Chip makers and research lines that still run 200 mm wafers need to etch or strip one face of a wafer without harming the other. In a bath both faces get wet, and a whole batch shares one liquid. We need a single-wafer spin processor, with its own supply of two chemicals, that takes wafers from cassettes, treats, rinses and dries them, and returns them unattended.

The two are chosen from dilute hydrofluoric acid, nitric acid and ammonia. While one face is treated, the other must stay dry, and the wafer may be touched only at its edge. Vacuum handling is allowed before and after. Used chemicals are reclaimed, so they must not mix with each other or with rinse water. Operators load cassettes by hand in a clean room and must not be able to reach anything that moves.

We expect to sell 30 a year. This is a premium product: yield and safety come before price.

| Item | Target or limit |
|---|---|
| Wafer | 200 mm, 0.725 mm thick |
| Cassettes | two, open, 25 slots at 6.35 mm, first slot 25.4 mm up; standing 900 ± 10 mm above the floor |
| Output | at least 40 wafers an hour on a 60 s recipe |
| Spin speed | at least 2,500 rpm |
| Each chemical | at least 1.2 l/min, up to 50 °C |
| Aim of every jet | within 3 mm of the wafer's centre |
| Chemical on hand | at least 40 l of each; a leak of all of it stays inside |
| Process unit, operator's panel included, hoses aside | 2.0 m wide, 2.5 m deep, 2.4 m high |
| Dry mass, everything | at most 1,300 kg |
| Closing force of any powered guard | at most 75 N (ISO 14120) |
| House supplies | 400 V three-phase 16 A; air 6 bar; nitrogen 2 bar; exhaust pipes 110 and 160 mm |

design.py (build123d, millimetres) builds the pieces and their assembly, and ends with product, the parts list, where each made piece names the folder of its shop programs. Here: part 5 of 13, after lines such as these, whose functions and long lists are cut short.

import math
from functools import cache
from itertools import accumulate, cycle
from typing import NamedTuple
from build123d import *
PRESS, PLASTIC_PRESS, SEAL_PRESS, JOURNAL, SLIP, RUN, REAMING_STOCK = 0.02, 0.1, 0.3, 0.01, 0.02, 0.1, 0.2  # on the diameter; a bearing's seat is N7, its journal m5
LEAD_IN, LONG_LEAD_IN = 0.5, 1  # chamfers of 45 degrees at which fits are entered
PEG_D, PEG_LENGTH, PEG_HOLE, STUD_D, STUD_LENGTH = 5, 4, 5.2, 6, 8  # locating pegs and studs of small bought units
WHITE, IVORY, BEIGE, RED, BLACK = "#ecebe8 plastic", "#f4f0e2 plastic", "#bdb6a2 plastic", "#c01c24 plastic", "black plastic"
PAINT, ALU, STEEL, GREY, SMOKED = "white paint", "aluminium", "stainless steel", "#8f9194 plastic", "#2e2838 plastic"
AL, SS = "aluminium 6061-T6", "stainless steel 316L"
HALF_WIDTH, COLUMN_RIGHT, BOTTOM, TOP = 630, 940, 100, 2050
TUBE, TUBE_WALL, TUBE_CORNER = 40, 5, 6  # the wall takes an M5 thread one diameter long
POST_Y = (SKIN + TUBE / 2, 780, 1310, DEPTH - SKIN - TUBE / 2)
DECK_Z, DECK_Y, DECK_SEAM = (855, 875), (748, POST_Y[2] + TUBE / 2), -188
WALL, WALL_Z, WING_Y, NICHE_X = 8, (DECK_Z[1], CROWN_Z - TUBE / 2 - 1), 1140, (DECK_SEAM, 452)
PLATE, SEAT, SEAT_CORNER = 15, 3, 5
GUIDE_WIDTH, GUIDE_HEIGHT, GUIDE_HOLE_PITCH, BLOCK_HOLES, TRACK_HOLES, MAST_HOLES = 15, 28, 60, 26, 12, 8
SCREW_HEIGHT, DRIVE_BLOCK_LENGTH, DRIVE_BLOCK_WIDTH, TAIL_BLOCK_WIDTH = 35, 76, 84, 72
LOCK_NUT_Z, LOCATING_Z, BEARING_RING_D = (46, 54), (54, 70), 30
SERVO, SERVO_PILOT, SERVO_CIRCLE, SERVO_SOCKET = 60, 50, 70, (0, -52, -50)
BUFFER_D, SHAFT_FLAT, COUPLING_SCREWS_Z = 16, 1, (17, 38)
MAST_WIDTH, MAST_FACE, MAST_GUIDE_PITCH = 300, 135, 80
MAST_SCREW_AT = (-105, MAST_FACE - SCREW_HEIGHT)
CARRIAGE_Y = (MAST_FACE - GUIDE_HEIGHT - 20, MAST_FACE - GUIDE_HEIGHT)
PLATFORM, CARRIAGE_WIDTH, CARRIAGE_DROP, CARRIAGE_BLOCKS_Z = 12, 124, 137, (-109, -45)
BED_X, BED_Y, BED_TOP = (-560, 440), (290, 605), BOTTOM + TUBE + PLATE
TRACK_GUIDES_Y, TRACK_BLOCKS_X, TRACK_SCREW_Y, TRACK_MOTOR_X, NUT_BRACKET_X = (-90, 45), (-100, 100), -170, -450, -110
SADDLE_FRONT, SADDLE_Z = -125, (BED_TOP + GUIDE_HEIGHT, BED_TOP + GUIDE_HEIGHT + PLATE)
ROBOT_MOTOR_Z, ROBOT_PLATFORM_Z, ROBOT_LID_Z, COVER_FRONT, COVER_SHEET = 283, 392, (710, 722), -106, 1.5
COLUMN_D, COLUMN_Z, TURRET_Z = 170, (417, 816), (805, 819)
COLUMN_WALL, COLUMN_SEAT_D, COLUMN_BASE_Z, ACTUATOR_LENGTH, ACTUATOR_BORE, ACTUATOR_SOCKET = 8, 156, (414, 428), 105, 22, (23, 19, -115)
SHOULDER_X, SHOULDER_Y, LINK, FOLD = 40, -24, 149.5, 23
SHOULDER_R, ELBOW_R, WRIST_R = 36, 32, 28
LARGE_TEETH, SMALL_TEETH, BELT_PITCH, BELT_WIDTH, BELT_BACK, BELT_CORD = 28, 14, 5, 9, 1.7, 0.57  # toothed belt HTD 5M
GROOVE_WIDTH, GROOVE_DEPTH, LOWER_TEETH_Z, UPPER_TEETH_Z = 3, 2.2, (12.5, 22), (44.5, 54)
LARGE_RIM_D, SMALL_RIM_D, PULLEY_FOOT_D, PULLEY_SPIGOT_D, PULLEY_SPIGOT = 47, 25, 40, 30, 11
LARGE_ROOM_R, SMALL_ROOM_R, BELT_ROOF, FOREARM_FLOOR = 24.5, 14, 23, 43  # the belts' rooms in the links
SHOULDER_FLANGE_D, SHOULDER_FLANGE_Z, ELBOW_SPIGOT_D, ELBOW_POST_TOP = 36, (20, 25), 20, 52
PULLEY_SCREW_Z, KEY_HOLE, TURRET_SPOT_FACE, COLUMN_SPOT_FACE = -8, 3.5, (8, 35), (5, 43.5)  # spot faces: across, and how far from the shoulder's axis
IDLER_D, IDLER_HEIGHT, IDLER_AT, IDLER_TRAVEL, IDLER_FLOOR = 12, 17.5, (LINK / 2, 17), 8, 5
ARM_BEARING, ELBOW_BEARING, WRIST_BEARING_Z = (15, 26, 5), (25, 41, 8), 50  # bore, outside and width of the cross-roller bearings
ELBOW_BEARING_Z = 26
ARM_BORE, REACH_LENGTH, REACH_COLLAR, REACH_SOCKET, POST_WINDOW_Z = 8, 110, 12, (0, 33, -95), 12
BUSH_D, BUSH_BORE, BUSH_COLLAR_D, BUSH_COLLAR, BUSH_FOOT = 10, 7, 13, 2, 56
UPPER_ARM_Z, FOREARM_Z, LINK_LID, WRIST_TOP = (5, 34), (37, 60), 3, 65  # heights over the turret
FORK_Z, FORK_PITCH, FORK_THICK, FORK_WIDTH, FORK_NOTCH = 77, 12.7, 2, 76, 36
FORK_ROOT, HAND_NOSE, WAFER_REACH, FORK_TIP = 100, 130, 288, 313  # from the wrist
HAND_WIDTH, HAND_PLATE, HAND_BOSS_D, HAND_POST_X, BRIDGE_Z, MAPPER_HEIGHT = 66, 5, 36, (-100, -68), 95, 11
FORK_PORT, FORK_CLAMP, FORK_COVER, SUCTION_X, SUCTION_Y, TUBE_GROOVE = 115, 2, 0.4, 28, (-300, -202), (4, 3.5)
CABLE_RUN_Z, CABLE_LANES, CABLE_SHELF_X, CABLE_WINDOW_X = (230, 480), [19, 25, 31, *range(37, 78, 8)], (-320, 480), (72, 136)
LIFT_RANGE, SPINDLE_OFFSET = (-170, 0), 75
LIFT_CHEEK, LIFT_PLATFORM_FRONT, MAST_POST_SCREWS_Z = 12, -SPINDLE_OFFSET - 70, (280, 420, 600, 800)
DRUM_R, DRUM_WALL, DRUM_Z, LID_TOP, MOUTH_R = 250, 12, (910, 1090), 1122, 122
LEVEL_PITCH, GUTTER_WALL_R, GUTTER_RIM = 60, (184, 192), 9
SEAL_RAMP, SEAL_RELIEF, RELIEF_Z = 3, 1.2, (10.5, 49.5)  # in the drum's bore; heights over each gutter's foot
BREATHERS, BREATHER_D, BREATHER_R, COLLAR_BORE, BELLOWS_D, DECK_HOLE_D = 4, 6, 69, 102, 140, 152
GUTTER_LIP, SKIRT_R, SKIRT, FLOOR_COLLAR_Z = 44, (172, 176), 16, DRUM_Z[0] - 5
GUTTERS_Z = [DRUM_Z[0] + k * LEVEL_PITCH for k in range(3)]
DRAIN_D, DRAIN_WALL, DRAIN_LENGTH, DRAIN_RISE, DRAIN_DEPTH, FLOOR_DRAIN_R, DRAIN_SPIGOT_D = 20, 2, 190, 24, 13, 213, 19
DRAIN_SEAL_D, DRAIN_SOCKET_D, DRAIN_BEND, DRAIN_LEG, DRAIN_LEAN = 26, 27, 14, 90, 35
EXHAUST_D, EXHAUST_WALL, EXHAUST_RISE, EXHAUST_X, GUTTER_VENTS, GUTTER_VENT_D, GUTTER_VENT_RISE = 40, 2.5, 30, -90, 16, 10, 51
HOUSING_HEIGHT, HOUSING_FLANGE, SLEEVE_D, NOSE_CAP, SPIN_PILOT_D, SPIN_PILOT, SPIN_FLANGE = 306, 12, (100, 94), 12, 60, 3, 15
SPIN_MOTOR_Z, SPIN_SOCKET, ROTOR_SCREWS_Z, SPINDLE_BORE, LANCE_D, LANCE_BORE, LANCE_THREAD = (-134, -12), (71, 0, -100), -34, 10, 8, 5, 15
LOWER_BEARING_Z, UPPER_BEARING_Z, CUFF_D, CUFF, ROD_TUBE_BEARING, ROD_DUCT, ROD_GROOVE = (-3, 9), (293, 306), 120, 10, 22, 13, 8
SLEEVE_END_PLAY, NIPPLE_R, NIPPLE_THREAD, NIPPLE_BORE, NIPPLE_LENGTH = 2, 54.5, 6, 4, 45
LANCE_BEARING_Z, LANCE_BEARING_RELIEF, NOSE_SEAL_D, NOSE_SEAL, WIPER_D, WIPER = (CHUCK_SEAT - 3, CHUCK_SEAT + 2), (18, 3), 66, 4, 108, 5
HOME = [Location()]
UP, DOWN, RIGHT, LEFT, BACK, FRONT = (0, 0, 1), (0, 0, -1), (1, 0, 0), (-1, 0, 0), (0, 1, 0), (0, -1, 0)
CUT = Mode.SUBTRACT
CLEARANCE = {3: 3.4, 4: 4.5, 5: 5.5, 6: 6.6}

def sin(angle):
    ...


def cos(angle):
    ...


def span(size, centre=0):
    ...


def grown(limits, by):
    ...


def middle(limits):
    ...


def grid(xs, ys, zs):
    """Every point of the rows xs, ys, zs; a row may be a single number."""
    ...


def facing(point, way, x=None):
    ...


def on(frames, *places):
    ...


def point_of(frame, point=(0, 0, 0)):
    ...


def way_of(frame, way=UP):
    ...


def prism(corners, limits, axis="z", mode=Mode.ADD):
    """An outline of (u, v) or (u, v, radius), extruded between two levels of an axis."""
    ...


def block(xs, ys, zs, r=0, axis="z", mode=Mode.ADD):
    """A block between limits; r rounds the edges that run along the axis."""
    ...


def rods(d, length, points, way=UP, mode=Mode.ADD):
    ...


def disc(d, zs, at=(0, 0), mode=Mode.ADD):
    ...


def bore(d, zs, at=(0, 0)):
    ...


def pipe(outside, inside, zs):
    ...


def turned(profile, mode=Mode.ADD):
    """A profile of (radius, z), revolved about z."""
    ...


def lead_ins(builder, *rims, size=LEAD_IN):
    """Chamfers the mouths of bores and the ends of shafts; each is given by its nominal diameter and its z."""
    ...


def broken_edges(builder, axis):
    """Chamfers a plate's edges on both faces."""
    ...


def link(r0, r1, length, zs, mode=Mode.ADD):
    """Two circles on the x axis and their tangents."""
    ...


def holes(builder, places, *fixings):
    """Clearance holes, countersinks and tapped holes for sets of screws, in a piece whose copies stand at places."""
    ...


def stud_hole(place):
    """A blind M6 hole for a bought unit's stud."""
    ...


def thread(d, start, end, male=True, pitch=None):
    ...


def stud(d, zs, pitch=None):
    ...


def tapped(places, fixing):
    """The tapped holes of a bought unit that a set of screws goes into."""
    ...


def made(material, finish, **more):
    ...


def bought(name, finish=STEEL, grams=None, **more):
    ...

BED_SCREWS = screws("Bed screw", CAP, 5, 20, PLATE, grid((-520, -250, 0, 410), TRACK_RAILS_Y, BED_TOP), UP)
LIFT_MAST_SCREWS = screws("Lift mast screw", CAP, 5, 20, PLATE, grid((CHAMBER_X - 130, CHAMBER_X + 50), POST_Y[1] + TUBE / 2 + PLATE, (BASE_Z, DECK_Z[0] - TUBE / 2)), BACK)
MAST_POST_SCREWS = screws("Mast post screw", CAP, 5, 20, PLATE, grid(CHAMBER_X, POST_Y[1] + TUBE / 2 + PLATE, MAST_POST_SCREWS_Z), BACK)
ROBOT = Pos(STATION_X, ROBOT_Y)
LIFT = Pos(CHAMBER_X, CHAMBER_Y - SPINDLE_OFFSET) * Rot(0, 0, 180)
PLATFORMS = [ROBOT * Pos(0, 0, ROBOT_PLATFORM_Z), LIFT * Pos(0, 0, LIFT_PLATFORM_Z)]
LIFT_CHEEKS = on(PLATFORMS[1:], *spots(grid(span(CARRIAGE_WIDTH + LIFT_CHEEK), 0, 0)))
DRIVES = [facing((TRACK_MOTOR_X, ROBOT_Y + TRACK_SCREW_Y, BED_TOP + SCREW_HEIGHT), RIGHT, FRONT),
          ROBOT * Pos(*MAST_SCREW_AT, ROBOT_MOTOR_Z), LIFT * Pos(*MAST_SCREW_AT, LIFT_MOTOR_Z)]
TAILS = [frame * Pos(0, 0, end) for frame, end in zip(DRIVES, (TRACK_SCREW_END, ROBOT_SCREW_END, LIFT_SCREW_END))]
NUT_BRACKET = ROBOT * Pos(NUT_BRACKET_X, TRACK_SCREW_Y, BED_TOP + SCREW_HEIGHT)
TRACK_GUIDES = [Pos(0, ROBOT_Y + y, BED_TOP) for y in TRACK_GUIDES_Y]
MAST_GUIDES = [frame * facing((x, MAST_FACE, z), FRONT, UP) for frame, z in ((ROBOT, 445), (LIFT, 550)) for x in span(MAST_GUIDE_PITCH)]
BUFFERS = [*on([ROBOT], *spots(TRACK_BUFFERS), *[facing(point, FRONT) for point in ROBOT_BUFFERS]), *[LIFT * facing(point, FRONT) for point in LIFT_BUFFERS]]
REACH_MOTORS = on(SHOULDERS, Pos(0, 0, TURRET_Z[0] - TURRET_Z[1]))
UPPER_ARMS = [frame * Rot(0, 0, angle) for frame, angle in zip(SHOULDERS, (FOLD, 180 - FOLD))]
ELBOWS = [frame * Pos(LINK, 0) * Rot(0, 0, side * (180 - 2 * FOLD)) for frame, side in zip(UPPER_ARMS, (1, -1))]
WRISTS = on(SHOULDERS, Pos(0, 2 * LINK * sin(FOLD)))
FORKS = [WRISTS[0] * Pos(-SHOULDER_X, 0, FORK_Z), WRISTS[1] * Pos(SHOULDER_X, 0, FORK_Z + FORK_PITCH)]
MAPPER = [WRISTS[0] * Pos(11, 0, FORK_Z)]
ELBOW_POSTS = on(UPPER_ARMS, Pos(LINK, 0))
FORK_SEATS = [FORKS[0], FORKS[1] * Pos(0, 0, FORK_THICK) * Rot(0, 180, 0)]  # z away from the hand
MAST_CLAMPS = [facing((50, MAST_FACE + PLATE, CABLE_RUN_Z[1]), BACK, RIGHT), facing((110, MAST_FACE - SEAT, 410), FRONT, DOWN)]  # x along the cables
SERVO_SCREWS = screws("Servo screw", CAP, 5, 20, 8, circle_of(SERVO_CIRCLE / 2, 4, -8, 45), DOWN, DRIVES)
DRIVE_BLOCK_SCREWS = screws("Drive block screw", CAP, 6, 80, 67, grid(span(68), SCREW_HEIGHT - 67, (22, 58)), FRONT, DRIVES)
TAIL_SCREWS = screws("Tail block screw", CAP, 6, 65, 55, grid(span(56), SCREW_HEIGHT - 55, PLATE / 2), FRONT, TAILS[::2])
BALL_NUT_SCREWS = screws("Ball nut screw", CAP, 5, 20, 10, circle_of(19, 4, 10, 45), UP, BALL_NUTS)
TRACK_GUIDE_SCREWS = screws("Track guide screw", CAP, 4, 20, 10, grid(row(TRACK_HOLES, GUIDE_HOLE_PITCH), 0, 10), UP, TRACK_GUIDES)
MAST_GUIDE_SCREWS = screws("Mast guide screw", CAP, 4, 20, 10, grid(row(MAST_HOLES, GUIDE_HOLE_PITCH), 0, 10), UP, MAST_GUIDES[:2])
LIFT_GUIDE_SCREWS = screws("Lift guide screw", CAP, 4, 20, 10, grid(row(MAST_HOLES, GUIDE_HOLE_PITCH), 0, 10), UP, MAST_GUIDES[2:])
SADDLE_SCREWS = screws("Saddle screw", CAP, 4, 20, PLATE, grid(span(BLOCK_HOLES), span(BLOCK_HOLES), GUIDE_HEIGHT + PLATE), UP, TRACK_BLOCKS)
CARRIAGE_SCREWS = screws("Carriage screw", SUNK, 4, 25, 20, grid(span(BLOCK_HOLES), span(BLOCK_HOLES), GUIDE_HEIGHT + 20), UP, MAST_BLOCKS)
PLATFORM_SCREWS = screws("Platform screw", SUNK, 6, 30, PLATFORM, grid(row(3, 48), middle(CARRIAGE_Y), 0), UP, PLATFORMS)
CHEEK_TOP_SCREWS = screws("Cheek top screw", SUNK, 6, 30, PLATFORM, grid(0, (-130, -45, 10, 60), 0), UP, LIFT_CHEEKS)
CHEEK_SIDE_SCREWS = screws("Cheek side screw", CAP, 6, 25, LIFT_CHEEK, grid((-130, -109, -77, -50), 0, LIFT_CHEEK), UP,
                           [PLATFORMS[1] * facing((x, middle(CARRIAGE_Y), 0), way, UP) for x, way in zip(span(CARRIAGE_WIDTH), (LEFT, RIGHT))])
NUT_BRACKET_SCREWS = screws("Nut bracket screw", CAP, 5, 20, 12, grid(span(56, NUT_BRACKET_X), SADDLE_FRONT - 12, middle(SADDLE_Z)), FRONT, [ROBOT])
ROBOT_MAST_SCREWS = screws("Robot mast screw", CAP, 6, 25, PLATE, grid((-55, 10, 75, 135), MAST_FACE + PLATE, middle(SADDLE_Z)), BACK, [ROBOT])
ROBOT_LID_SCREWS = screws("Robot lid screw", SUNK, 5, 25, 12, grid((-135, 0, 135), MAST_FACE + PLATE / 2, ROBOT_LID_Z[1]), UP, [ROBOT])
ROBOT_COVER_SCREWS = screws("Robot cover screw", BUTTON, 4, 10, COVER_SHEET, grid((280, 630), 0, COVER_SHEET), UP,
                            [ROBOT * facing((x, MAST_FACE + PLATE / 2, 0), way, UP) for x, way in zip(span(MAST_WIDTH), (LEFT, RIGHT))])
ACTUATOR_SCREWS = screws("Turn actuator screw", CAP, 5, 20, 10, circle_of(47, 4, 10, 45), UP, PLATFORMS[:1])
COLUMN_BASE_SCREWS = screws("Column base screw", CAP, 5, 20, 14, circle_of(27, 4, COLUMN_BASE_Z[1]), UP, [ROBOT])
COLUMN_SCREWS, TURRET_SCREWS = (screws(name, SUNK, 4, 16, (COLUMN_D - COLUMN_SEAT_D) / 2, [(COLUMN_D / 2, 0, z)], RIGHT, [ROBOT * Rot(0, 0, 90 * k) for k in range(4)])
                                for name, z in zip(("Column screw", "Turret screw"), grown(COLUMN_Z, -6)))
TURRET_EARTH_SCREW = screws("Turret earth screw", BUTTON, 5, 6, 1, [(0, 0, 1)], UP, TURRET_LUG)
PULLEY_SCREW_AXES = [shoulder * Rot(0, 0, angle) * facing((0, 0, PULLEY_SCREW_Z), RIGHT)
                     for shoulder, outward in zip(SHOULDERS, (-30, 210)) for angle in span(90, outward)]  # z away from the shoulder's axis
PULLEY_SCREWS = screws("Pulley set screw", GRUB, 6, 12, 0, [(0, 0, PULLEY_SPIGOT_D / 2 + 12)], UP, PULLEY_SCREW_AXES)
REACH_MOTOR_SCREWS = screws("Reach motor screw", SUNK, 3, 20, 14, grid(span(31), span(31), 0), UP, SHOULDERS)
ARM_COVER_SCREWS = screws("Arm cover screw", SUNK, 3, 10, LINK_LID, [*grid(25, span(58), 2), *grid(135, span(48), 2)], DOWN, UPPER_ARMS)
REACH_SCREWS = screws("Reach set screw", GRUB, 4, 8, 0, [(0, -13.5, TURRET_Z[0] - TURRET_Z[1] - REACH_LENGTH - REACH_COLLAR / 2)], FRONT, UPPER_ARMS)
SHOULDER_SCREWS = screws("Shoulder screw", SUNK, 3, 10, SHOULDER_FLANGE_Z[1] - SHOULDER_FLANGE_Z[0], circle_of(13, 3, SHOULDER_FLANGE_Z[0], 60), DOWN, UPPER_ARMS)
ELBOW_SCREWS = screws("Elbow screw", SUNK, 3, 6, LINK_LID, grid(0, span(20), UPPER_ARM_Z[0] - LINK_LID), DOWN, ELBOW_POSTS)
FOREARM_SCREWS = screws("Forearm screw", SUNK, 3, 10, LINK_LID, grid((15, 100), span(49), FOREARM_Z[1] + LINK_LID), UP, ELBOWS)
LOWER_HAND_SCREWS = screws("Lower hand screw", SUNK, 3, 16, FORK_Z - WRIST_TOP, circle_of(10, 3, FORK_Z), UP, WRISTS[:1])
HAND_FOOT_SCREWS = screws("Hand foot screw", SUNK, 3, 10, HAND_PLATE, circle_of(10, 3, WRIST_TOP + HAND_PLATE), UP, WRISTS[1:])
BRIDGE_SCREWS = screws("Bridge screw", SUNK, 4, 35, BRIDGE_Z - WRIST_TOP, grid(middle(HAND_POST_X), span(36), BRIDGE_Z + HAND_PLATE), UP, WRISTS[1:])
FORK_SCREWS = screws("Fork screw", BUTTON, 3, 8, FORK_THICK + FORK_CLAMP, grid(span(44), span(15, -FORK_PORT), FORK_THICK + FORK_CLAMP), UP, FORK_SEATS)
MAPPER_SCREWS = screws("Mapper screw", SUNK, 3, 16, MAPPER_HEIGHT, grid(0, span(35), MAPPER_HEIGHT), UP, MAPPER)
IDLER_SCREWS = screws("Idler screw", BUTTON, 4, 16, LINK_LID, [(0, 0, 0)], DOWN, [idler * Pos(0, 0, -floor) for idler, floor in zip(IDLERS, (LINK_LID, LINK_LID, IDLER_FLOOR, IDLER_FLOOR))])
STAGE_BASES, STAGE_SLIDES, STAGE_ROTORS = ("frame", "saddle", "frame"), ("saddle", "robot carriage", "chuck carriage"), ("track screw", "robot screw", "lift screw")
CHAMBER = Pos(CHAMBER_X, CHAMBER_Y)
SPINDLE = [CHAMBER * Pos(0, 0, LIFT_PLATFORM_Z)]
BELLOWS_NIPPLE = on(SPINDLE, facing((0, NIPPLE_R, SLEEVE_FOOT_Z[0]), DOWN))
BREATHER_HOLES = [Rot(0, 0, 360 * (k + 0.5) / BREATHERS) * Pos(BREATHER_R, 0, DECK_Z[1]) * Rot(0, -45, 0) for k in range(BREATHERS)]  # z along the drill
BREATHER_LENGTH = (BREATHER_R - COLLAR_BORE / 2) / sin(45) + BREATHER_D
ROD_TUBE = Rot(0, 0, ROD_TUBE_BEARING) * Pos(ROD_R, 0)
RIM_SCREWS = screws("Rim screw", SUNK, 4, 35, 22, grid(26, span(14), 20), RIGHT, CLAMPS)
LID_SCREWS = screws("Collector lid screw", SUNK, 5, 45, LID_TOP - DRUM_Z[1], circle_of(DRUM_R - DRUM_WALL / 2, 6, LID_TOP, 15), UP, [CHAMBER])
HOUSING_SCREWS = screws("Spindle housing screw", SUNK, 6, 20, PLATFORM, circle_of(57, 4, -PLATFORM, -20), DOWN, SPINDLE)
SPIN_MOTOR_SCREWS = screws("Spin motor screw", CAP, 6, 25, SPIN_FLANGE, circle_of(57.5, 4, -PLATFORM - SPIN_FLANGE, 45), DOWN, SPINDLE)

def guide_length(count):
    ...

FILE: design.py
@made(AL, ALU, threads=[thread(BEARING_RING_D, (0, 0, DRIVE_BLOCK_LENGTH), (0, 0, LOCATING_Z[1] - 1.5), False, 1)])
def make_drive_block():
    """Carries the motor and the screw's locating bearings in one bore line."""
    with BuildPart() as p:
        block(span(DRIVE_BLOCK_WIDTH), (SCREW_HEIGHT - 67, SCREW_HEIGHT), (0, DRIVE_BLOCK_LENGTH))
        bore(SERVO_PILOT, (0, 4))
        bore(36, (0, 48))
        bore(23, (0, DRIVE_BLOCK_LENGTH))
        bore(28 - PRESS, LOCATING_Z)
        bore(BEARING_RING_D - 1, (LOCATING_Z[1] - 3.1, DRIVE_BLOCK_LENGTH))
        bore(BEARING_RING_D, (LOCATING_Z[1] - 1.5, DRIVE_BLOCK_LENGTH))  # M30 x 1
        lead_ins(p, (SERVO_PILOT, 0))
        rods(8, 40, grid(0, 0, COUPLING_SCREWS_Z), FRONT, CUT)  # for the coupling's set screws
        holes(p, DRIVES[:1], SERVO_SCREWS, DRIVE_BLOCK_SCREWS)
    return p.part


@made(AL, ALU)
def make_tail_block():
    with BuildPart() as p:
        block(span(TAIL_BLOCK_WIDTH), (SCREW_HEIGHT - 55, SCREW_HEIGHT), (0, PLATE))
        bore(28 - PRESS, (0, 8))
        bore(23, (0, PLATE))
        lead_ins(p, (28, 0))
        holes(p, TAILS[:1], TAIL_SCREWS)
    return p.part


@made(AL, ALU)
def make_carriage():
    with BuildPart() as p:
        block(span(CARRIAGE_WIDTH), CARRIAGE_Y, (-CARRIAGE_DROP, -PLATFORM))
        holes(p, PLATFORMS[1:], CARRIAGE_SCREWS, PLATFORM_SCREWS, CHEEK_SIDE_SCREWS)
    return p.part


def platform(front, half=70):
    """A plate on top of a carriage, with an ear for the ball nut."""
    prism([(-half, front, 10), (half, front, 10), (half, CARRIAGE_Y[1]), (-70, CARRIAGE_Y[1], 6), (-70, 128, 6), (-135, 128, 6), (-135, 70, 10), (-half, 0, 10)], (-PLATFORM, 0))
    bore(20, (-PLATFORM, 0), MAST_SCREW_AT)


def seat(place, length, width):
    """A shallow seat, whose long edges line up what stands in it."""
    with BuildSketch(Plane(place)) as outline:
        RectangleRounded(length + 2 * SEAT_CORNER, width + RUN / 2, SEAT_CORNER)
    extrude(outline.sketch, amount=SEAT, mode=CUT)


def stage_seats(frame, k, guides, count, fixings=()):
    """The seats and spot faces of stage k, in a plate that stands in a frame."""
    local = frame.inverse()
    for guide in guides:
        seat(local * guide, guide_length(count), GUIDE_WIDTH)
    seat(local * DRIVES[k] * facing((0, SCREW_HEIGHT, DRIVE_BLOCK_LENGTH / 2), FRONT, UP), DRIVE_BLOCK_LENGTH, DRIVE_BLOCK_WIDTH)
    if STAGE_BASES[k] == "frame":
        seat(local * TAILS[k] * facing((0, SCREW_HEIGHT, (PLATE + 10) / 2), FRONT, UP), PLATE + 10, TAIL_BLOCK_WIDTH)
    for d, place in [(BUFFER_D + 2, local * buffer) for buffer in BUFFERS[2 * k:2 * k + 2]] + [(12, local * screw) for screw in fixings]:
        rods(d, SEAT, [point_of(place)], way_of(place), CUT)
    for buffer in BUFFERS[2 * k:2 * k + 2]:
        rods(8, PLATE, [point_of(local * buffer)], way_of(local * buffer, DOWN), CUT)  # M8


def mast(zs):
    block(span(MAST_WIDTH), (MAST_FACE - SEAT, MAST_FACE + PLATE), zs)


@bought("clamp for a flat cable of nine lines, with M6 stud", BLACK, 20, threads=stud(STUD_D, (0, -STUD_LENGTH)))
def make_cable_clamp():
    with BuildPart() as p:
        block(span(16), span(12), (0, CABLE_LANES[-1] + 10), 2)
        block(span(16), span(7.5), (CABLE_LANES[0] - 6, CABLE_LANES[-1] + 5), 3, "x", CUT)
        disc(STUD_D, (-STUD_LENGTH, 0))
    return p.part


@made("PVC", "#8a8886 plastic")
def make_cable_shelf():
    """The track's flat cable rolls on it."""
    face, top = POST_Y[1] - TUBE / 2 - WALL, CABLE_RUN_Z[0] - 6.5
    with BuildPart() as p:
        prism([(CABLE_SHELF_X[0], face), (CABLE_SHELF_X[0], face - 85, 10), (CABLE_SHELF_X[1], face - 85, 10), (CABLE_SHELF_X[1], face)], (top - WALL, top))
    return p.part


# ======== Transfer robot ========
@made(AL, ALU)
def make_track_bed():
    with BuildPart() as p:
        block(BED_X, BED_Y, (BED_TOP - PLATE, BED_TOP + SEAT), 10)
        broken_edges(p, Axis.Z)
        stage_seats(HOME[0], 0, TRACK_GUIDES, TRACK_HOLES, BED_SCREWS.places)
        holes(p, HOME, BED_SCREWS, TRACK_GUIDE_SCREWS, DRIVE_BLOCK_SCREWS, TAIL_SCREWS)
    return p.part


@made(AL, ALU)
def make_saddle():
    with BuildPart() as p:
        left, right = span(MAST_WIDTH)
        prism([(left, SADDLE_FRONT), (right, SADDLE_FRONT), (right, MAST_FACE), (-70, MAST_FACE), (-70, 66, 8), (left, 66)], SADDLE_Z)
        holes(p, [ROBOT], SADDLE_SCREWS, NUT_BRACKET_SCREWS, ROBOT_MAST_SCREWS)
    return p.part


@made(AL, ALU)
def make_nut_bracket():
    face = SADDLE_FRONT - TRACK_SCREW_Y
    with BuildPart() as p:
        prism([(-15, -28), (15, -28), (15, face - 12, 7), (38, face - 12), (38, face), (-38, face), (-38, face - 12), (-15, face - 12, 7)], span(52))
        rods(20, 30, [(-15, 0, 0)], RIGHT, CUT)
        holes(p, [NUT_BRACKET], NUT_BRACKET_SCREWS, BALL_NUT_SCREWS)
    return p.part


@made(AL, ALU)
def make_robot_mast():
    with BuildPart() as p:
        mast((SADDLE_Z[0], ROBOT_LID_Z[0]))
        stage_seats(ROBOT, 1, MAST_GUIDES[:2], MAST_HOLES)
        block(span(MAST_WIDTH), (MAST_FACE - SEAT, MAST_FACE), SADDLE_Z, mode=CUT)
        block(CABLE_WINDOW_X, (MAST_FACE - SEAT, MAST_FACE + PLATE), span(16, CABLE_RUN_Z[1]), 7, "y", CUT)
        for clamp in MAST_CLAMPS:
            stud_hole(clamp)
        holes(p, [ROBOT], ROBOT_MAST_SCREWS, MAST_GUIDE_SCREWS, DRIVE_BLOCK_SCREWS, ROBOT_LID_SCREWS, ROBOT_COVER_SCREWS)
    return p.part


@made(AL, ALU)
def make_robot_platform():
    with BuildPart() as p:
        platform(-62)
        bore(80, (-PLATFORM, 0))
        holes(p, PLATFORMS[:1], PLATFORM_SCREWS, BALL_NUT_SCREWS, ACTUATOR_SCREWS)
    return p.part


@made(AL, "#55565a paint")
def make_robot_lid():
    with BuildPart() as p:
        block(span(MAST_WIDTH + 2 * COVER_SHEET), (COVER_FRONT, MAST_FACE + PLATE), ROBOT_LID_Z, 4)
        bore(COLUMN_D + 3, ROBOT_LID_Z)
        bore(28 - PRESS, (ROBOT_LID_Z[0], ROBOT_LID_Z[0] + 8), MAST_SCREW_AT)
        bore(23, (ROBOT_LID_Z[0], ROBOT_LID_Z[0] + 9), MAST_SCREW_AT)
        lead_ins(p, (28, ROBOT_LID_Z[0]))
        holes(p, [ROBOT], ROBOT_LID_SCREWS)
    return p.part


@made("stainless steel 304", STEEL)
def make_robot_cover():
    inner, back = MAST_WIDTH / 2, MAST_FACE + PLATE
    outer, inside = inner + COVER_SHEET, COVER_FRONT + COVER_SHEET
    with BuildPart() as p:
        prism([(-outer, back), (-outer, COVER_FRONT, 2 * COVER_SHEET), (outer, COVER_FRONT, 2 * COVER_SHEET), (outer, back),
               (inner, back), (inner, inside, COVER_SHEET), (-inner, inside, COVER_SHEET), (-inner, back)], (SADDLE_Z[1] + SADDLE_SCREWS.d + 1, ROBOT_LID_Z[0] - 0.5))
        holes(p, [ROBOT], ROBOT_COVER_SCREWS)
    return p.part


TURN_UNIT = "hollow-shaft servo actuator 230 V 100 W with strain wave gear 50:1 and cross-roller bearing, 16 N m"


@bought(TURN_UNIT, "black paint", 1900)
def make_turn_actuator_case():
    with BuildPart() as p:
        disc(110, (0, 10))
        disc(80 - RUN / 2, (-ACTUATOR_LENGTH, 0))
        rods(14, 12, [ACTUATOR_SOCKET])
        bore(40 + RUN, (-ACTUATOR_LENGTH, 10))
        holes(p, PLATFORMS[:1], ACTUATOR_SCREWS)
    return p.part


@bought(TURN_UNIT, grams=600, threads=tapped(PLATFORMS[:1], COLUMN_BASE_SCREWS))
def make_turn_actuator_output():
    top = COLUMN_BASE_Z[0] - ROBOT_PLATFORM_Z
    with BuildPart() as p:
        disc(70, (10, top))
        disc(40, (-ACTUATOR_LENGTH, 10))
        disc(36 - SLIP, (top, top + 3))
        bore(ACTUATOR_BORE, (-ACTUATOR_LENGTH, top + 3))
        holes(p, PLATFORMS[:1], COLUMN_BASE_SCREWS)
    return p.part


@made(AL, ALU)
def make_column_base():
    low = COLUMN_BASE_Z[0]
    with BuildPart() as p:
        disc(COLUMN_D, (low, COLUMN_Z[0]))
        pipe(COLUMN_SEAT_D - RUN / 2, ACTUATOR_BORE, COLUMN_BASE_Z)
        bore(36, (low, low + 4))
        lead_ins(p, (36, low))
        lead_ins(p, (COLUMN_SEAT_D, COLUMN_BASE_Z[1]), size=LONG_LEAD_IN)
        holes(p, [ROBOT], COLUMN_BASE_SCREWS, COLUMN_SCREWS)
    return p.part


def pulley_screw_holes(d, spot_face):
    """Holes in line with the shoulder pulleys' set screws. They meet the round wall at a slant, so each starts on a spot face."""
    for axis in (ROBOT.inverse() * place for place in PULLEY_SCREW_AXES):
        for size, start in ((d, 0), spot_face):
            rods(size, COLUMN_D / 2, [point_of(axis, (0, 0, start))], way_of(axis), CUT)


@made(AL, ALU)
def make_robot_column():
    with BuildPart() as p:
        pipe(COLUMN_D, COLUMN_D - 2 * COLUMN_WALL, COLUMN_Z)
        for zs in (COLUMN_BASE_Z, TURRET_Z):
            bore(COLUMN_SEAT_D, grown(zs, 1))
        lead_ins(p, *[(COLUMN_SEAT_D, z) for z in COLUMN_Z])
        pulley_screw_holes(KEY_HOLE, COLUMN_SPOT_FACE)  # for the key that frees and locks the forks' aim
        holes(p, [ROBOT], *[fixing._replace(grip=COLUMN_WALL) for fixing in (COLUMN_SCREWS, TURRET_SCREWS)])
    return p.part


@made(AL, ALU)
def make_turret():
    with BuildPart() as p:
        disc(COLUMN_D, (COLUMN_Z[1], TURRET_Z[1]))
        disc(COLUMN_SEAT_D - 2 * RUN, TURRET_Z)
        rods(PULLEY_SPIGOT_D, 14, grid(span(2 * SHOULDER_X), SHOULDER_Y, TURRET_Z[0]), mode=CUT)
        lead_ins(p, (PULLEY_SPIGOT_D, TURRET_Z[1]))
        lead_ins(p, (COLUMN_SEAT_D, TURRET_Z[0]), size=LONG_LEAD_IN)
        pulley_screw_holes(PULLEY_SCREWS.d, TURRET_SPOT_FACE)
        holes(p, [ROBOT], TURRET_SCREWS, REACH_MOTOR_SCREWS, TURRET_EARTH_SCREW)
    return p.part


REACH_UNIT = "hollow-shaft AC servo gear motor 230 V 30 W with strain wave gear 50:1, 3.5 N m, bore 12, flange 42"
REACH_OUTPUTS = on(UPPER_ARMS, Pos(0, 0, TURRET_Z[0] - TURRET_Z[1]))
SHOULDER_SHAFT_END = TURRET_Z[0] - TURRET_Z[1] - REACH_LENGTH - REACH_COLLAR


@bought(REACH_UNIT, "black paint", 500, threads=tapped(REACH_MOTORS, REACH_MOTOR_SCREWS))
def make_reach_motor_case():
    with BuildPart() as p:
        block(span(42), span(42), (-REACH_LENGTH, 0), 5)
        disc(30 - RUN / 2, (0, 2))
        rods(12, 14, [REACH_SOCKET], FRONT)
        bore(16 + RUN, (-REACH_LENGTH, 2))
        holes(p, REACH_MOTORS[:1], REACH_MOTOR_SCREWS)
    return p.part


@bought(REACH_UNIT, grams=120, threads=[thread(4, *grid(0, (-13.5, -6), -REACH_LENGTH - REACH_COLLAR / 2), False)])
def make_reach_motor_shaft():
    end = -REACH_LENGTH - REACH_COLLAR
    with BuildPart() as p:
        disc(27, (end, -REACH_LENGTH - 0.5))
        pipe(16, 12, (end, 0))
        holes(p, REACH_OUTPUTS[:1], REACH_SCREWS)
    return p.part


def tip_radius(teeth):
    return round(teeth * BELT_PITCH / math.tau - BELT_CORD, 2)


def belt_grooves(teeth, zs):
    with BuildSketch(Plane.XY.offset(zs[0])) as grooves:
        with PolarLocations(tip_radius(teeth), teeth):
            SlotOverall(2 * GROOVE_DEPTH, GROOVE_WIDTH)
    extrude(grooves.sketch, amount=zs[1] - zs[0], dir=UP, mode=CUT)


@made(AL, ALU)
def make_shoulder_pulley():
    """The upper arm turns in it, and its belt rolls round it. Turning it in the turret aims the fork; two set screws, square to each other, then hold it."""
    r, rim, spigot, race, (low, high) = tip_radius(LARGE_TEETH), LARGE_RIM_D / 2, (PULLEY_SPIGOT_D - 2 * SLIP) / 2, (ARM_BEARING[1] - PRESS) / 2, LOWER_TEETH_Z
    foot, recess, mouth = PULLEY_FOOT_D / 2, SHOULDER_FLANGE_D / 2 + 0.4, SHOULDER_FLANGE_Z[0] - 0.5
    with BuildPart() as p:
        turned([(11.5, -PULLEY_SPIGOT), (spigot, -PULLEY_SPIGOT), (spigot, 0), (foot, 0), (foot, low - 2), (rim, low - 2), (rim, low), (r, low), (r, high),
                (recess, high), (recess, mouth), (race, mouth), (race, 8), (11.5, 8)])
        lead_ins(p, (2 * spigot, -PULLEY_SPIGOT), (2 * race, mouth))
        belt_grooves(LARGE_TEETH, LOWER_TEETH_Z)
    return p.part


@made("stainless steel 303", STEEL)
def make_shoulder_shaft():
    """Runs through the gear motor, and takes the hand's vacuum tube and lead up into the arm."""
    with BuildPart() as p:
        disc(12 - SLIP, (SHOULDER_SHAFT_END, 7))
        disc(15 + JOURNAL, (7, 18))
        disc(17.5, (18, SHOULDER_FLANGE_Z[0]))
        disc(SHOULDER_FLANGE_D - 2 * RUN, SHOULDER_FLANGE_Z)
        bore(ARM_BORE, (SHOULDER_SHAFT_END, SHOULDER_FLANGE_Z[1]))
        lead_ins(p, (12, SHOULDER_SHAFT_END), (15, 7))
        block(span(12), (-6, -5.5), (SHOULDER_SHAFT_END, SHOULDER_SHAFT_END + REACH_COLLAR), mode=CUT)  # flat for the set screw
        holes(p, UPPER_ARMS[:1], SHOULDER_SCREWS)
    return p.part


def cross_roller(size):
    return "preloaded cross-roller bearing {} x {} x {}, cleanroom grease".format(*size)


def roller_ring(size, outer):
    inside, outside, width = size
    seat, race = (outside if outer else inside) / 2, (inside + outside) / 4 - 0.5 + (SLIP if outer else 0)
    with BuildPart() as p:
        turned([(seat, 0), (race, 0), (race, width / 2 - 1), (race + 1, width / 2), (race, width / 2 + 1), (race, width), (seat, width)])
    return p.part


@bought(cross_roller(ARM_BEARING), grams=5)
def make_arm_bearing_inner():
    return roller_ring(ARM_BEARING, False)


@bought(cross_roller(ARM_BEARING), grams=7)
def make_arm_bearing_outer():
    return roller_ring(ARM_BEARING, True)


@bought(cross_roller(ELBOW_BEARING), grams=20)
def make_elbow_bearing_inner():
    return roller_ring(ELBOW_BEARING, False)


@bought(cross_roller(ELBOW_BEARING), grams=30)
def make_elbow_bearing_outer():
    return roller_ring(ELBOW_BEARING, True)


@made(AL, STEEL)
def make_upper_arm():
    with BuildPart() as p:
        link(SHOULDER_R, ELBOW_R, LINK, UPPER_ARM_Z)
        link(LARGE_ROOM_R, SMALL_ROOM_R, LINK, (UPPER_ARM_Z[0], BELT_ROOF), CUT)
        bore(SHOULDER_FLANGE_D, SHOULDER_FLANGE_Z)
        block((-5, 70), span(10), (20, 31), 4.5, mode=CUT)  # channel for tube and lead
        bore(IDLER_D + IDLER_TRAVEL + 2, (UPPER_ARM_Z[0], BELT_ROOF), IDLER_AT)
        bore(ELBOW_BEARING[1] - 5, (BELT_ROOF - 0.5, UPPER_ARM_Z[1]), (LINK, 0))
        bore(ELBOW_BEARING[1] - PRESS, (ELBOW_BEARING_Z, UPPER_ARM_Z[1]), (LINK, 0))
        lead_ins(p, (ELBOW_BEARING[1], UPPER_ARM_Z[1]))
        holes(p, UPPER_ARMS[:1], ARM_COVER_SCREWS, SHOULDER_SCREWS)
    return p.part


def idler_slot(side, zs, width=CLEARANCE[IDLER_SCREWS.d]):
    with BuildSketch(Plane.XY.offset(zs[0])) as slot:
        with Locations((IDLER_AT[0], side * IDLER_AT[1])):
            SlotCenterToCenter(IDLER_TRAVEL, width, rotation=90)
    extrude(slot.sketch, amount=zs[1] - zs[0], dir=UP, mode=CUT)


@made(AL, STEEL)
def make_arm_cover():
    zs = (UPPER_ARM_Z[0] - LINK_LID, UPPER_ARM_Z[0])
    with BuildPart() as p:
        link(SHOULDER_R, ELBOW_R, LINK, zs)
        bore(PULLEY_FOOT_D + 1, zs)
        bore(10, zs, (LINK, 0))
        idler_slot(1, zs)
        holes(p, UPPER_ARMS[:1], ARM_COVER_SCREWS, ELBOW_SCREWS)
    return p.part


def wrapped(wheels, zs, mode=Mode.ADD):
    """What a line encloses that runs anticlockwise round wheels (x, y, radius); one with a negative radius presses on it from outside."""
    def on_wheel(wheel, angle):
        return wheel[0] + wheel[2] * cos(angle), wheel[1] + wheel[2] * sin(angle)

    pairs = list(zip(wheels, wheels[1:] + wheels[:1]))
    normals = [math.degrees(math.atan2(b[1] - a[1], b[0] - a[0]) - math.acos((a[2] - b[2]) / math.dist(a[:2], b[:2]))) for a, b in pairs]
    with BuildSketch(Plane.XY.offset(zs[0])) as outline:
        with BuildLine():
            for k, (a, b) in enumerate(pairs):
                wrap = (normals[k] - normals[k - 1]) % math.copysign(360, a[2])
                ThreePointArc(*[on_wheel(a, normals[k] - wrap * share) for share in (1, 0.5, 0)])
                Line(on_wheel(a, normals[k]), on_wheel(b, normals[k]))
        make_face()
    extrude(outline.sketch, amount=zs[1] - zs[0], dir=UP, mode=mode)


@bought("toothed belt HTD 405-5M-9, polyurethane with aramid cords", "black rubber", 13, flexible=True)
def make_drive_band():
    """The belt's back; its teeth lie in the pulleys' grooves. It goes on slack over a path of 404.8, which the idler lengthens by 0.1 to 1.6.
    With the fork blocked, the gear motor's peak of 8 N m pulls it with 360 N."""
    with BuildPart() as p:
        for back, mode in ((BELT_BACK, Mode.ADD), (0, CUT)):
            wrapped([(0, 0, tip_radius(LARGE_TEETH) + back), (LINK, 0, tip_radius(SMALL_TEETH) + back), (*IDLER_AT, back - BELT_BACK - IDLER_D / 2)], span(BELT_WIDTH), mode)
    return p.part


IDLER_UNIT = "plain belt idler 12 x 16 on two ball bearings, axle tapped M4"


@bought(IDLER_UNIT, grams=5, threads=[thread(IDLER_SCREWS.d, (0, 0, 0), (0, 0, IDLER_HEIGHT), False)])
def make_idler_axle():
    with BuildPart() as p:
        disc(7, (0, IDLER_HEIGHT))
        rods(10, 0.5, grid(0, 0, (0, IDLER_HEIGHT - 0.5)))
        bore(IDLER_SCREWS.d, (0, IDLER_HEIGHT))
    return p.part


@bought(IDLER_UNIT, grams=9)
def make_idler_roller():
    with BuildPart() as p:
        pipe(IDLER_D, 7 + RUN, grown((0, IDLER_HEIGHT), -0.5 - RUN))
    return p.part


@made("stainless steel 303", STEEL)
def make_elbow_pulley():
    """The forearm's hollow journal, turned by the upper arm's belt."""
    with BuildPart() as p:
        disc(2 * tip_radius(SMALL_TEETH), LOWER_TEETH_Z)
        disc(ELBOW_BEARING[0] + PRESS, (LOWER_TEETH_Z[1], UPPER_ARM_Z[1]))  # n5: this fit alone holds the forearm down
        disc(ELBOW_BEARING[0] + 3.5, (UPPER_ARM_Z[1], FOREARM_Z[0]))
        disc(ELBOW_SPIGOT_D + 2 * PRESS, (FOREARM_Z[0], FOREARM_FLOOR))
        bore(13, (LOWER_TEETH_Z[0], FOREARM_FLOOR))
        lead_ins(p, (ELBOW_BEARING[0], LOWER_TEETH_Z[1]), (ELBOW_SPIGOT_D, FOREARM_FLOOR), size=0.3)
        belt_grooves(SMALL_TEETH, LOWER_TEETH_Z)
    return p.part


@made("stainless steel 303", STEEL)
def make_elbow_post():
    """Holds the forearm's pulley fast to the upper arm; tube and lead enter it under the elbow pulley."""
    foot, top = UPPER_ARM_Z[0], ELBOW_POST_TOP
    with BuildPart() as p:
        disc(10 - SLIP, (foot - LINK_LID, foot))
        disc(27, (foot, foot + 3))
        disc(12, (foot, 43.5))
        disc(11 + 1.5 * PRESS, (43.5, top))
        bore(ARM_BORE, (foot + 3, top))
        lead_ins(p, (10, foot - LINK_LID), (11, top))
        rods(7, 7, [(0, 0, POST_WINDOW_Z)], LEFT, CUT)
        holes(p, ELBOW_POSTS[:1], ELBOW_SCREWS)
    return p.part


@made(AL, ALU)
def make_forearm_pulley():
    with BuildPart() as p:
        disc(SMALL_RIM_D, (43.5, UPPER_TEETH_Z[0]))
        pipe(2 * tip_radius(SMALL_TEETH), 11, (43.5, UPPER_TEETH_Z[1]))
        belt_grooves(SMALL_TEETH, UPPER_TEETH_Z)
    return p.part


@made(AL, STEEL)
def make_forearm():
    with BuildPart() as p:
        link(ELBOW_R, WRIST_R, LINK, FOREARM_Z)
        link(SMALL_ROOM_R, LARGE_ROOM_R, LINK, (FOREARM_FLOOR, FOREARM_Z[1]), CUT)
        bore(ELBOW_SPIGOT_D, FOREARM_Z)
        idler_slot(-1, (FOREARM_Z[0] + IDLER_FLOOR, FOREARM_Z[1]), IDLER_D + 2)
        idler_slot(-1, FOREARM_Z)
        disc(17.5, (FOREARM_FLOOR, WRIST_BEARING_Z), (LINK, 0))
        disc(ARM_BEARING[0] - 2 * SLIP, (WRIST_BEARING_Z, 55), (LINK, 0))  # a milled seat: the bearing is set in retaining compound
        block((85, 115), span(10), FOREARM_Z, 4.5, mode=CUT)  # tube and lead dip under the floor to the wrist's axis
        block((85, LINK + 5), span(10), (FOREARM_Z[0], 41), 4.5, mode=CUT)
        bore(ARM_BORE, FOREARM_Z, (LINK, 0))
        lead_ins(p, (ELBOW_SPIGOT_D, FOREARM_Z[0]))
        holes(p, ELBOWS[:1], FOREARM_SCREWS)
    return p.part


@made(AL, ALU)
def make_forearm_lid():
    zs = (FOREARM_Z[1], FOREARM_Z[1] + LINK_LID)
    with BuildPart() as p:
        link(ELBOW_R, WRIST_R, LINK, zs)
        bore(31, zs, (LINK, 0))
        holes(p, ELBOWS[:1], FOREARM_SCREWS)
    return p.part


@made(AL, ALU)
def make_wrist_pulley():
    r, rim, race, (low, high) = tip_radius(LARGE_TEETH), LARGE_RIM_D / 2, (ARM_BEARING[1] - PRESS) / 2, UPPER_TEETH_Z
    with BuildPart() as p:
        turned([(race, low), (r, low), (r, high), (rim, high), (rim, 58), (15, 58), (15, WRIST_TOP), (BUSH_D / 2, WRIST_TOP), (BUSH_D / 2, BUSH_FOOT),
                (11.5, BUSH_FOOT), (11.5, 55), (race, 55)])
        bore(BUSH_COLLAR_D, (WRIST_TOP - BUSH_COLLAR, WRIST_TOP))
        lead_ins(p, (2 * race, low))
        belt_grooves(LARGE_TEETH, UPPER_TEETH_Z)
        holes(p, WRISTS[1:], HAND_FOOT_SCREWS)
    return p.part


@made("PTFE", WHITE)
def make_wrist_bush():
    """Keeps vacuum tube and sensor lead off the metal where the wrist twists them. The hand shuts its collar in."""
    with BuildPart() as p:
        disc(BUSH_COLLAR_D - 2 * RUN, (WRIST_TOP - BUSH_COLLAR, WRIST_TOP))
        pipe(BUSH_D - RUN / 2, BUSH_BORE, (BUSH_FOOT - LEAD_IN, WRIST_TOP))
        lead_ins(p, (BUSH_D, BUSH_FOOT - LEAD_IN), (BUSH_BORE, BUSH_FOOT - LEAD_IN), (BUSH_BORE, WRIST_TOP))
    return p.part

@made(AL, ALU)
def make_lower_hand():
    left, right = span(HAND_WIDTH, -SHOULDER_X)
    zs = (FORK_Z - HAND_PLATE, FORK_Z)
    with BuildPart() as p:
        disc(HAND_BOSS_D, (WRIST_TOP, zs[0]))
        block(span(TUBE_GROOVE[0]), (-20, 0), (WRIST_TOP, zs[0]), mode=CUT)
        prism([(left, -HAND_NOSE, 3), (right, -HAND_NOSE, 3), (right, -50, 10), (22, -22, 10), (22, 22, 10), (left, 22, 10)], zs)
        bore(ARM_BORE, (WRIST_TOP, FORK_Z))
        bore(3, zs, (-SHOULDER_X, -FORK_PORT))  # M3
        holes(p, WRISTS[:1], LOWER_HAND_SCREWS, FORK_SCREWS, MAPPER_SCREWS)
    return p.part


def tube_groove(xs, zs, face):
    """A groove for the vacuum tube from the hand's post to a hole, in the upper (1) or the lower (0) face of a plate."""
    width, depth = TUBE_GROOVE
    block(xs, span(width), span(2 * depth, zs[face]), mode=CUT)
    for x in xs:
        bore(ARM_BORE + 2, span(2 * depth, zs[face]), (x, 0))
    bore(ARM_BORE, zs, (xs[1], 0))


@made(AL, ALU)
def make_hand_foot():
    zs = (WRIST_TOP, WRIST_TOP + HAND_PLATE)
    with BuildPart() as p:
        block((HAND_POST_X[0], 18), span(56), zs, 3)
        tube_groove((middle(HAND_POST_X), 0), zs, 1)
        holes(p, WRISTS[1:], HAND_FOOT_SCREWS, BRIDGE_SCREWS)
    return p.part


@made(AL, ALU)
def make_hand_post():
    """Stands aside of the lower fork's wafer."""
    zs = (WRIST_TOP + HAND_PLATE, BRIDGE_Z)
    with BuildPart() as p:
        block(HAND_POST_X, span(56), zs, 3)
        bore(ARM_BORE + 4, zs, (middle(HAND_POST_X), 0))
        holes(p, WRISTS[1:], BRIDGE_SCREWS)
    return p.part


@made(AL, ALU)
def make_hand_bridge():
    left, right = span(HAND_WIDTH, SHOULDER_X)
    zs = (BRIDGE_Z, BRIDGE_Z + HAND_PLATE)
    with BuildPart() as p:
        prism([(HAND_POST_X[0], 28, 3), (HAND_POST_X[0], -28, 3), (left, -28, 15), (left, -HAND_NOSE), (right, -HAND_NOSE), (right, 28, 3)], zs)
        block((left, right), (-HAND_NOSE, -FORK_ROOT), (FORK_Z + FORK_PITCH + FORK_THICK, BRIDGE_Z))
        tube_groove((middle(HAND_POST_X), SHOULDER_X), zs, 0)
        bore(3, (FORK_Z, zs[1]), (SHOULDER_X, -FORK_PORT))  # M3
        holes(p, WRISTS[1:], BRIDGE_SCREWS, FORK_SCREWS)
    return p.part


def vacuum_channel(width, zs, mode=Mode.ADD):
    """From the fork's port to its three suction pads."""
    h, r, (tip, bar) = width / 2, round(width / 3), SUCTION_Y
    half = [(h, h - FORK_PORT), (h, bar + h), (SUCTION_X + h, bar + h), (SUCTION_X + h, tip - h), (SUCTION_X - h, tip - h), (SUCTION_X - h, bar - h)]
    prism([(x, y, r) for x, y in half] + [(-x, y, r) for x, y in reversed(half)], zs, mode=mode)


@made("ceramic Al2O3", "#fbf8ec plastic")
def make_fork():
    """End effector for 200 mm wafers; its notch passes round the chuck's pad. At -70 kPa its pads hold with 24 N."""
    half = [(HAND_WIDTH / 2, -FORK_ROOT, 3), (HAND_WIDTH / 2, -140, 10), (FORK_WIDTH / 2, -150, 10), (FORK_WIDTH / 2, -FORK_TIP, 4), (FORK_NOTCH / 2, -FORK_TIP, 4), (FORK_NOTCH / 2, -215, 10)]
    pads = [(0, SUCTION_Y[1], FORK_THICK), *grid(span(2 * SUCTION_X), SUCTION_Y[0], FORK_THICK)]
    with BuildPart() as p:
        prism(half + [(-x, *rest) for x, *rest in reversed(half)], (0, FORK_THICK))
        vacuum_channel(9, (0, FORK_COVER), CUT)
        vacuum_channel(3, (0, FORK_THICK / 2), CUT)
        rods(12, 0.2, pads, DOWN, CUT)
        rods(2, FORK_THICK, [*pads, (0, -FORK_PORT, FORK_THICK)], DOWN, CUT)
        holes(p, FORKS[:1], FORK_SCREWS)
    return p.part


@made("ceramic Al2O3", "#fbf8ec plastic")
def make_fork_cover():
    with BuildPart() as p:
        vacuum_channel(8.4, (0, FORK_COVER))
        bore(2, (0, FORK_COVER), (0, -FORK_PORT))
    return p.part


@made("PEEK", IVORY)
def make_fork_clamp():
    """Spreads the screws' load over the ceramic, and shuts the side of the port that the hand doesn't use."""
    with BuildPart() as p:
        block(span(HAND_WIDTH - 6), span(28, -FORK_PORT), (FORK_THICK, FORK_THICK + FORK_CLAMP), 3)
        holes(p, FORK_SEATS[:1], FORK_SCREWS)
    return p.part


@bought("barbed elbow M3 for 3 mm tube", grams=2, threads=stud(3, (0, -3.5)))
def make_vacuum_elbow():
    with BuildPart() as p:
        block(span(6), span(6), (0, 7), 1)
        disc(3, (-3.5, 0))
        rods(3, 8, [(0, 0, 3.5)], RIGHT)
        bore(1.5, (-3.5, 4.5))
        rods(1.4, 8, [(0, 0, 3.5)], RIGHT, CUT)
    return p.part


@bought("laser wafer mapping sensor 24 V 2 W", "#4a4644 plastic", 60)
def make_mapping_sensor():
    """Looks away from the fork. With the arm drawn right back and the robot's back to a station, its beam meets the wafers' edges square, 70 away."""
    with BuildPart() as p:
        block(span(22), span(44), (0, MAPPER_HEIGHT), 3)
        rods(6, 1, grid(span(9), 22, MAPPER_HEIGHT / 2), FRONT, CUT)
        holes(p, MAPPER, MAPPER_SCREWS)
    return p.part


# ======== Chuck lift ========
@made(AL, ALU)
def make_lift_mast():
    with BuildPart() as p:
        mast((BOTTOM, DECK_Z[0]))
        fillet(p.edges().filter_by(Axis.Y), 3)
        broken_edges(p, Axis.Y)
        stage_seats(LIFT, 2, MAST_GUIDES[2:], MAST_HOLES, LIFT_MAST_SCREWS.places + MAST_POST_SCREWS.places)
        holes(p, [LIFT], LIFT_MAST_SCREWS, MAST_POST_SCREWS, LIFT_GUIDE_SCREWS, DRIVE_BLOCK_SCREWS, TAIL_SCREWS)
    return p.part


@made(AL, ALU)
def make_lift_platform():
    with BuildPart() as p:
        platform(LIFT_PLATFORM_FRONT, CARRIAGE_WIDTH / 2 + LIFT_CHEEK + 4)
        for d, zs in ((42, (-PLATFORM, 0)), (47 + SLIP, (LOWER_BEARING_Z[0], 0)), (SPIN_PILOT_D, (-PLATFORM, SPIN_PILOT - PLATFORM))):  # pilots for bearing and motor
            bore(d, zs, (0, -SPINDLE_OFFSET))
        with BuildSketch(Plane(PLATFORMS[1].inverse() * SPINDLE[0] * ROD_TUBE * Pos(25, 0))):  # groove for the locking rod's air tubes and lead
            SlotCenterToCenter(50, ROD_DUCT)
        extrude(amount=-ROD_GROOVE, mode=CUT)
        bore(NIPPLE_THREAD + 3, (-PLATFORM, 0), point_of(PLATFORMS[1].inverse() * BELLOWS_NIPPLE[0])[:2])
        holes(p, PLATFORMS[1:], PLATFORM_SCREWS, BALL_NUT_SCREWS, HOUSING_SCREWS, SPIN_MOTOR_SCREWS, CHEEK_TOP_SCREWS)
    return p.part


@made(AL, ALU)
def make_lift_cheek():
    """Two of them box the platform to the carriage, so that the spindle rocks well above its top speed."""
    nose, back = LIFT_PLATFORM_FRONT + 5, CARRIAGE_Y[1]
    with BuildPart() as p:
        prism([(back, -PLATFORM), (nose, -PLATFORM), (nose, -50, 10), (70, -CARRIAGE_DROP, 10), (back, -CARRIAGE_DROP)], span(LIFT_CHEEK), "x")
        rods(10, LIFT_CHEEK, [(-LIFT_CHEEK / 2, -SPINDLE_OFFSET, ROTOR_SCREWS_Z)], RIGHT, CUT)  # for the rotor's set screws
        holes(p, LIFT_CHEEKS[:1], CHEEK_TOP_SCREWS, CHEEK_SIDE_SCREWS)
    return p.part


# ======== Collector ========
wetted = made("PP", IVORY)
DRUM_BORE = DRUM_R - DRUM_WALL


def sealed_rim(z):
    """The profile, upward from z, of a rim that slides into the drum and squeezes a 3 mm O-ring by a fifth."""
    edge, root, (low, high) = DRUM_BORE - 0.3, DRUM_BORE - 2.4, span(4, z + GUTTER_RIM / 2)
    return [(edge, z), (edge, low), (root, low), (root, high), (edge, high), (edge, z + GUTTER_RIM)]


def skirt(z):
    """The profile of a ring that hangs from z and keeps the spray from the vents of the level below."""
    inner, outer = SKIRT_R
    return [(inner, z), (inner, z - SKIRT), (outer, z - SKIRT), (outer, z)]


@wetted
def make_collector_floor():
    """Four slanted holes under the wiper let the bellows breathe its 0.9 l a stroke from the exhausted wet room, at some 200 Pa."""
    low, rim, collar = DECK_Z[1], DRUM_Z[0], COLLAR_BORE / 2
    with BuildPart() as p:
        turned([(collar, low - CUFF), (CUFF_D / 2, low - CUFF), (CUFF_D / 2, low), (DRUM_R + 4, low), (DRUM_R + 4, rim), (226, rim), (226, low + 15), (58, low + 19), (58, FLOOR_COLLAR_Z), (collar, FLOOR_COLLAR_Z)])
        bore(WIPER_D, (FLOOR_COLLAR_Z - WIPER, FLOOR_COLLAR_Z))
        with Locations(*on(BREATHER_HOLES, Pos(0, 0, -BREATHER_D))):
            Cylinder(BREATHER_D / 2, BREATHER_LENGTH + BREATHER_D, align=(Align.CENTER, Align.CENTER, Align.MIN), mode=CUT)
        bore(20, (low, rim), (0, FLOOR_DRAIN_R))  # M20 x 1.5
        holes(p, [CHAMBER], RIM_SCREWS)
    return p.part


@made("PP", BEIGE)
def make_drum():
    """The O-rings, 477.2 across, enter by a ramp of 22 degrees. At each level of holes the bore is relieved to 478.4 between like ramps, so that they pass the edges free."""
    (foot, mouth), wide = DRUM_Z, DRUM_BORE + SEAL_RELIEF
    (low, high), (start, end) = RELIEF_Z, grown(RELIEF_Z, SEAL_RAMP)
    reliefs = [(r, z + rise) for z in GUTTERS_Z for r, rise in ((DRUM_BORE, start), (wide, low), (wide, high), (DRUM_BORE, end))]
    with BuildPart() as p:
        turned([(DRUM_BORE, foot), *reliefs, (DRUM_BORE, mouth - SEAL_RAMP), (wide, mouth), (DRUM_R, mouth), (DRUM_R, foot)])
        rods(DRAIN_SEAL_D, DRUM_R + 1, grid(0, 0, [z + DRAIN_RISE for z in GUTTERS_Z]), BACK, CUT)
        rods(EXHAUST_D, DRUM_R, grid(EXHAUST_X, 0, [z + EXHAUST_RISE for z in GUTTERS_Z]), BACK, CUT)
        holes(p, [CHAMBER], LID_SCREWS)
    return p.part
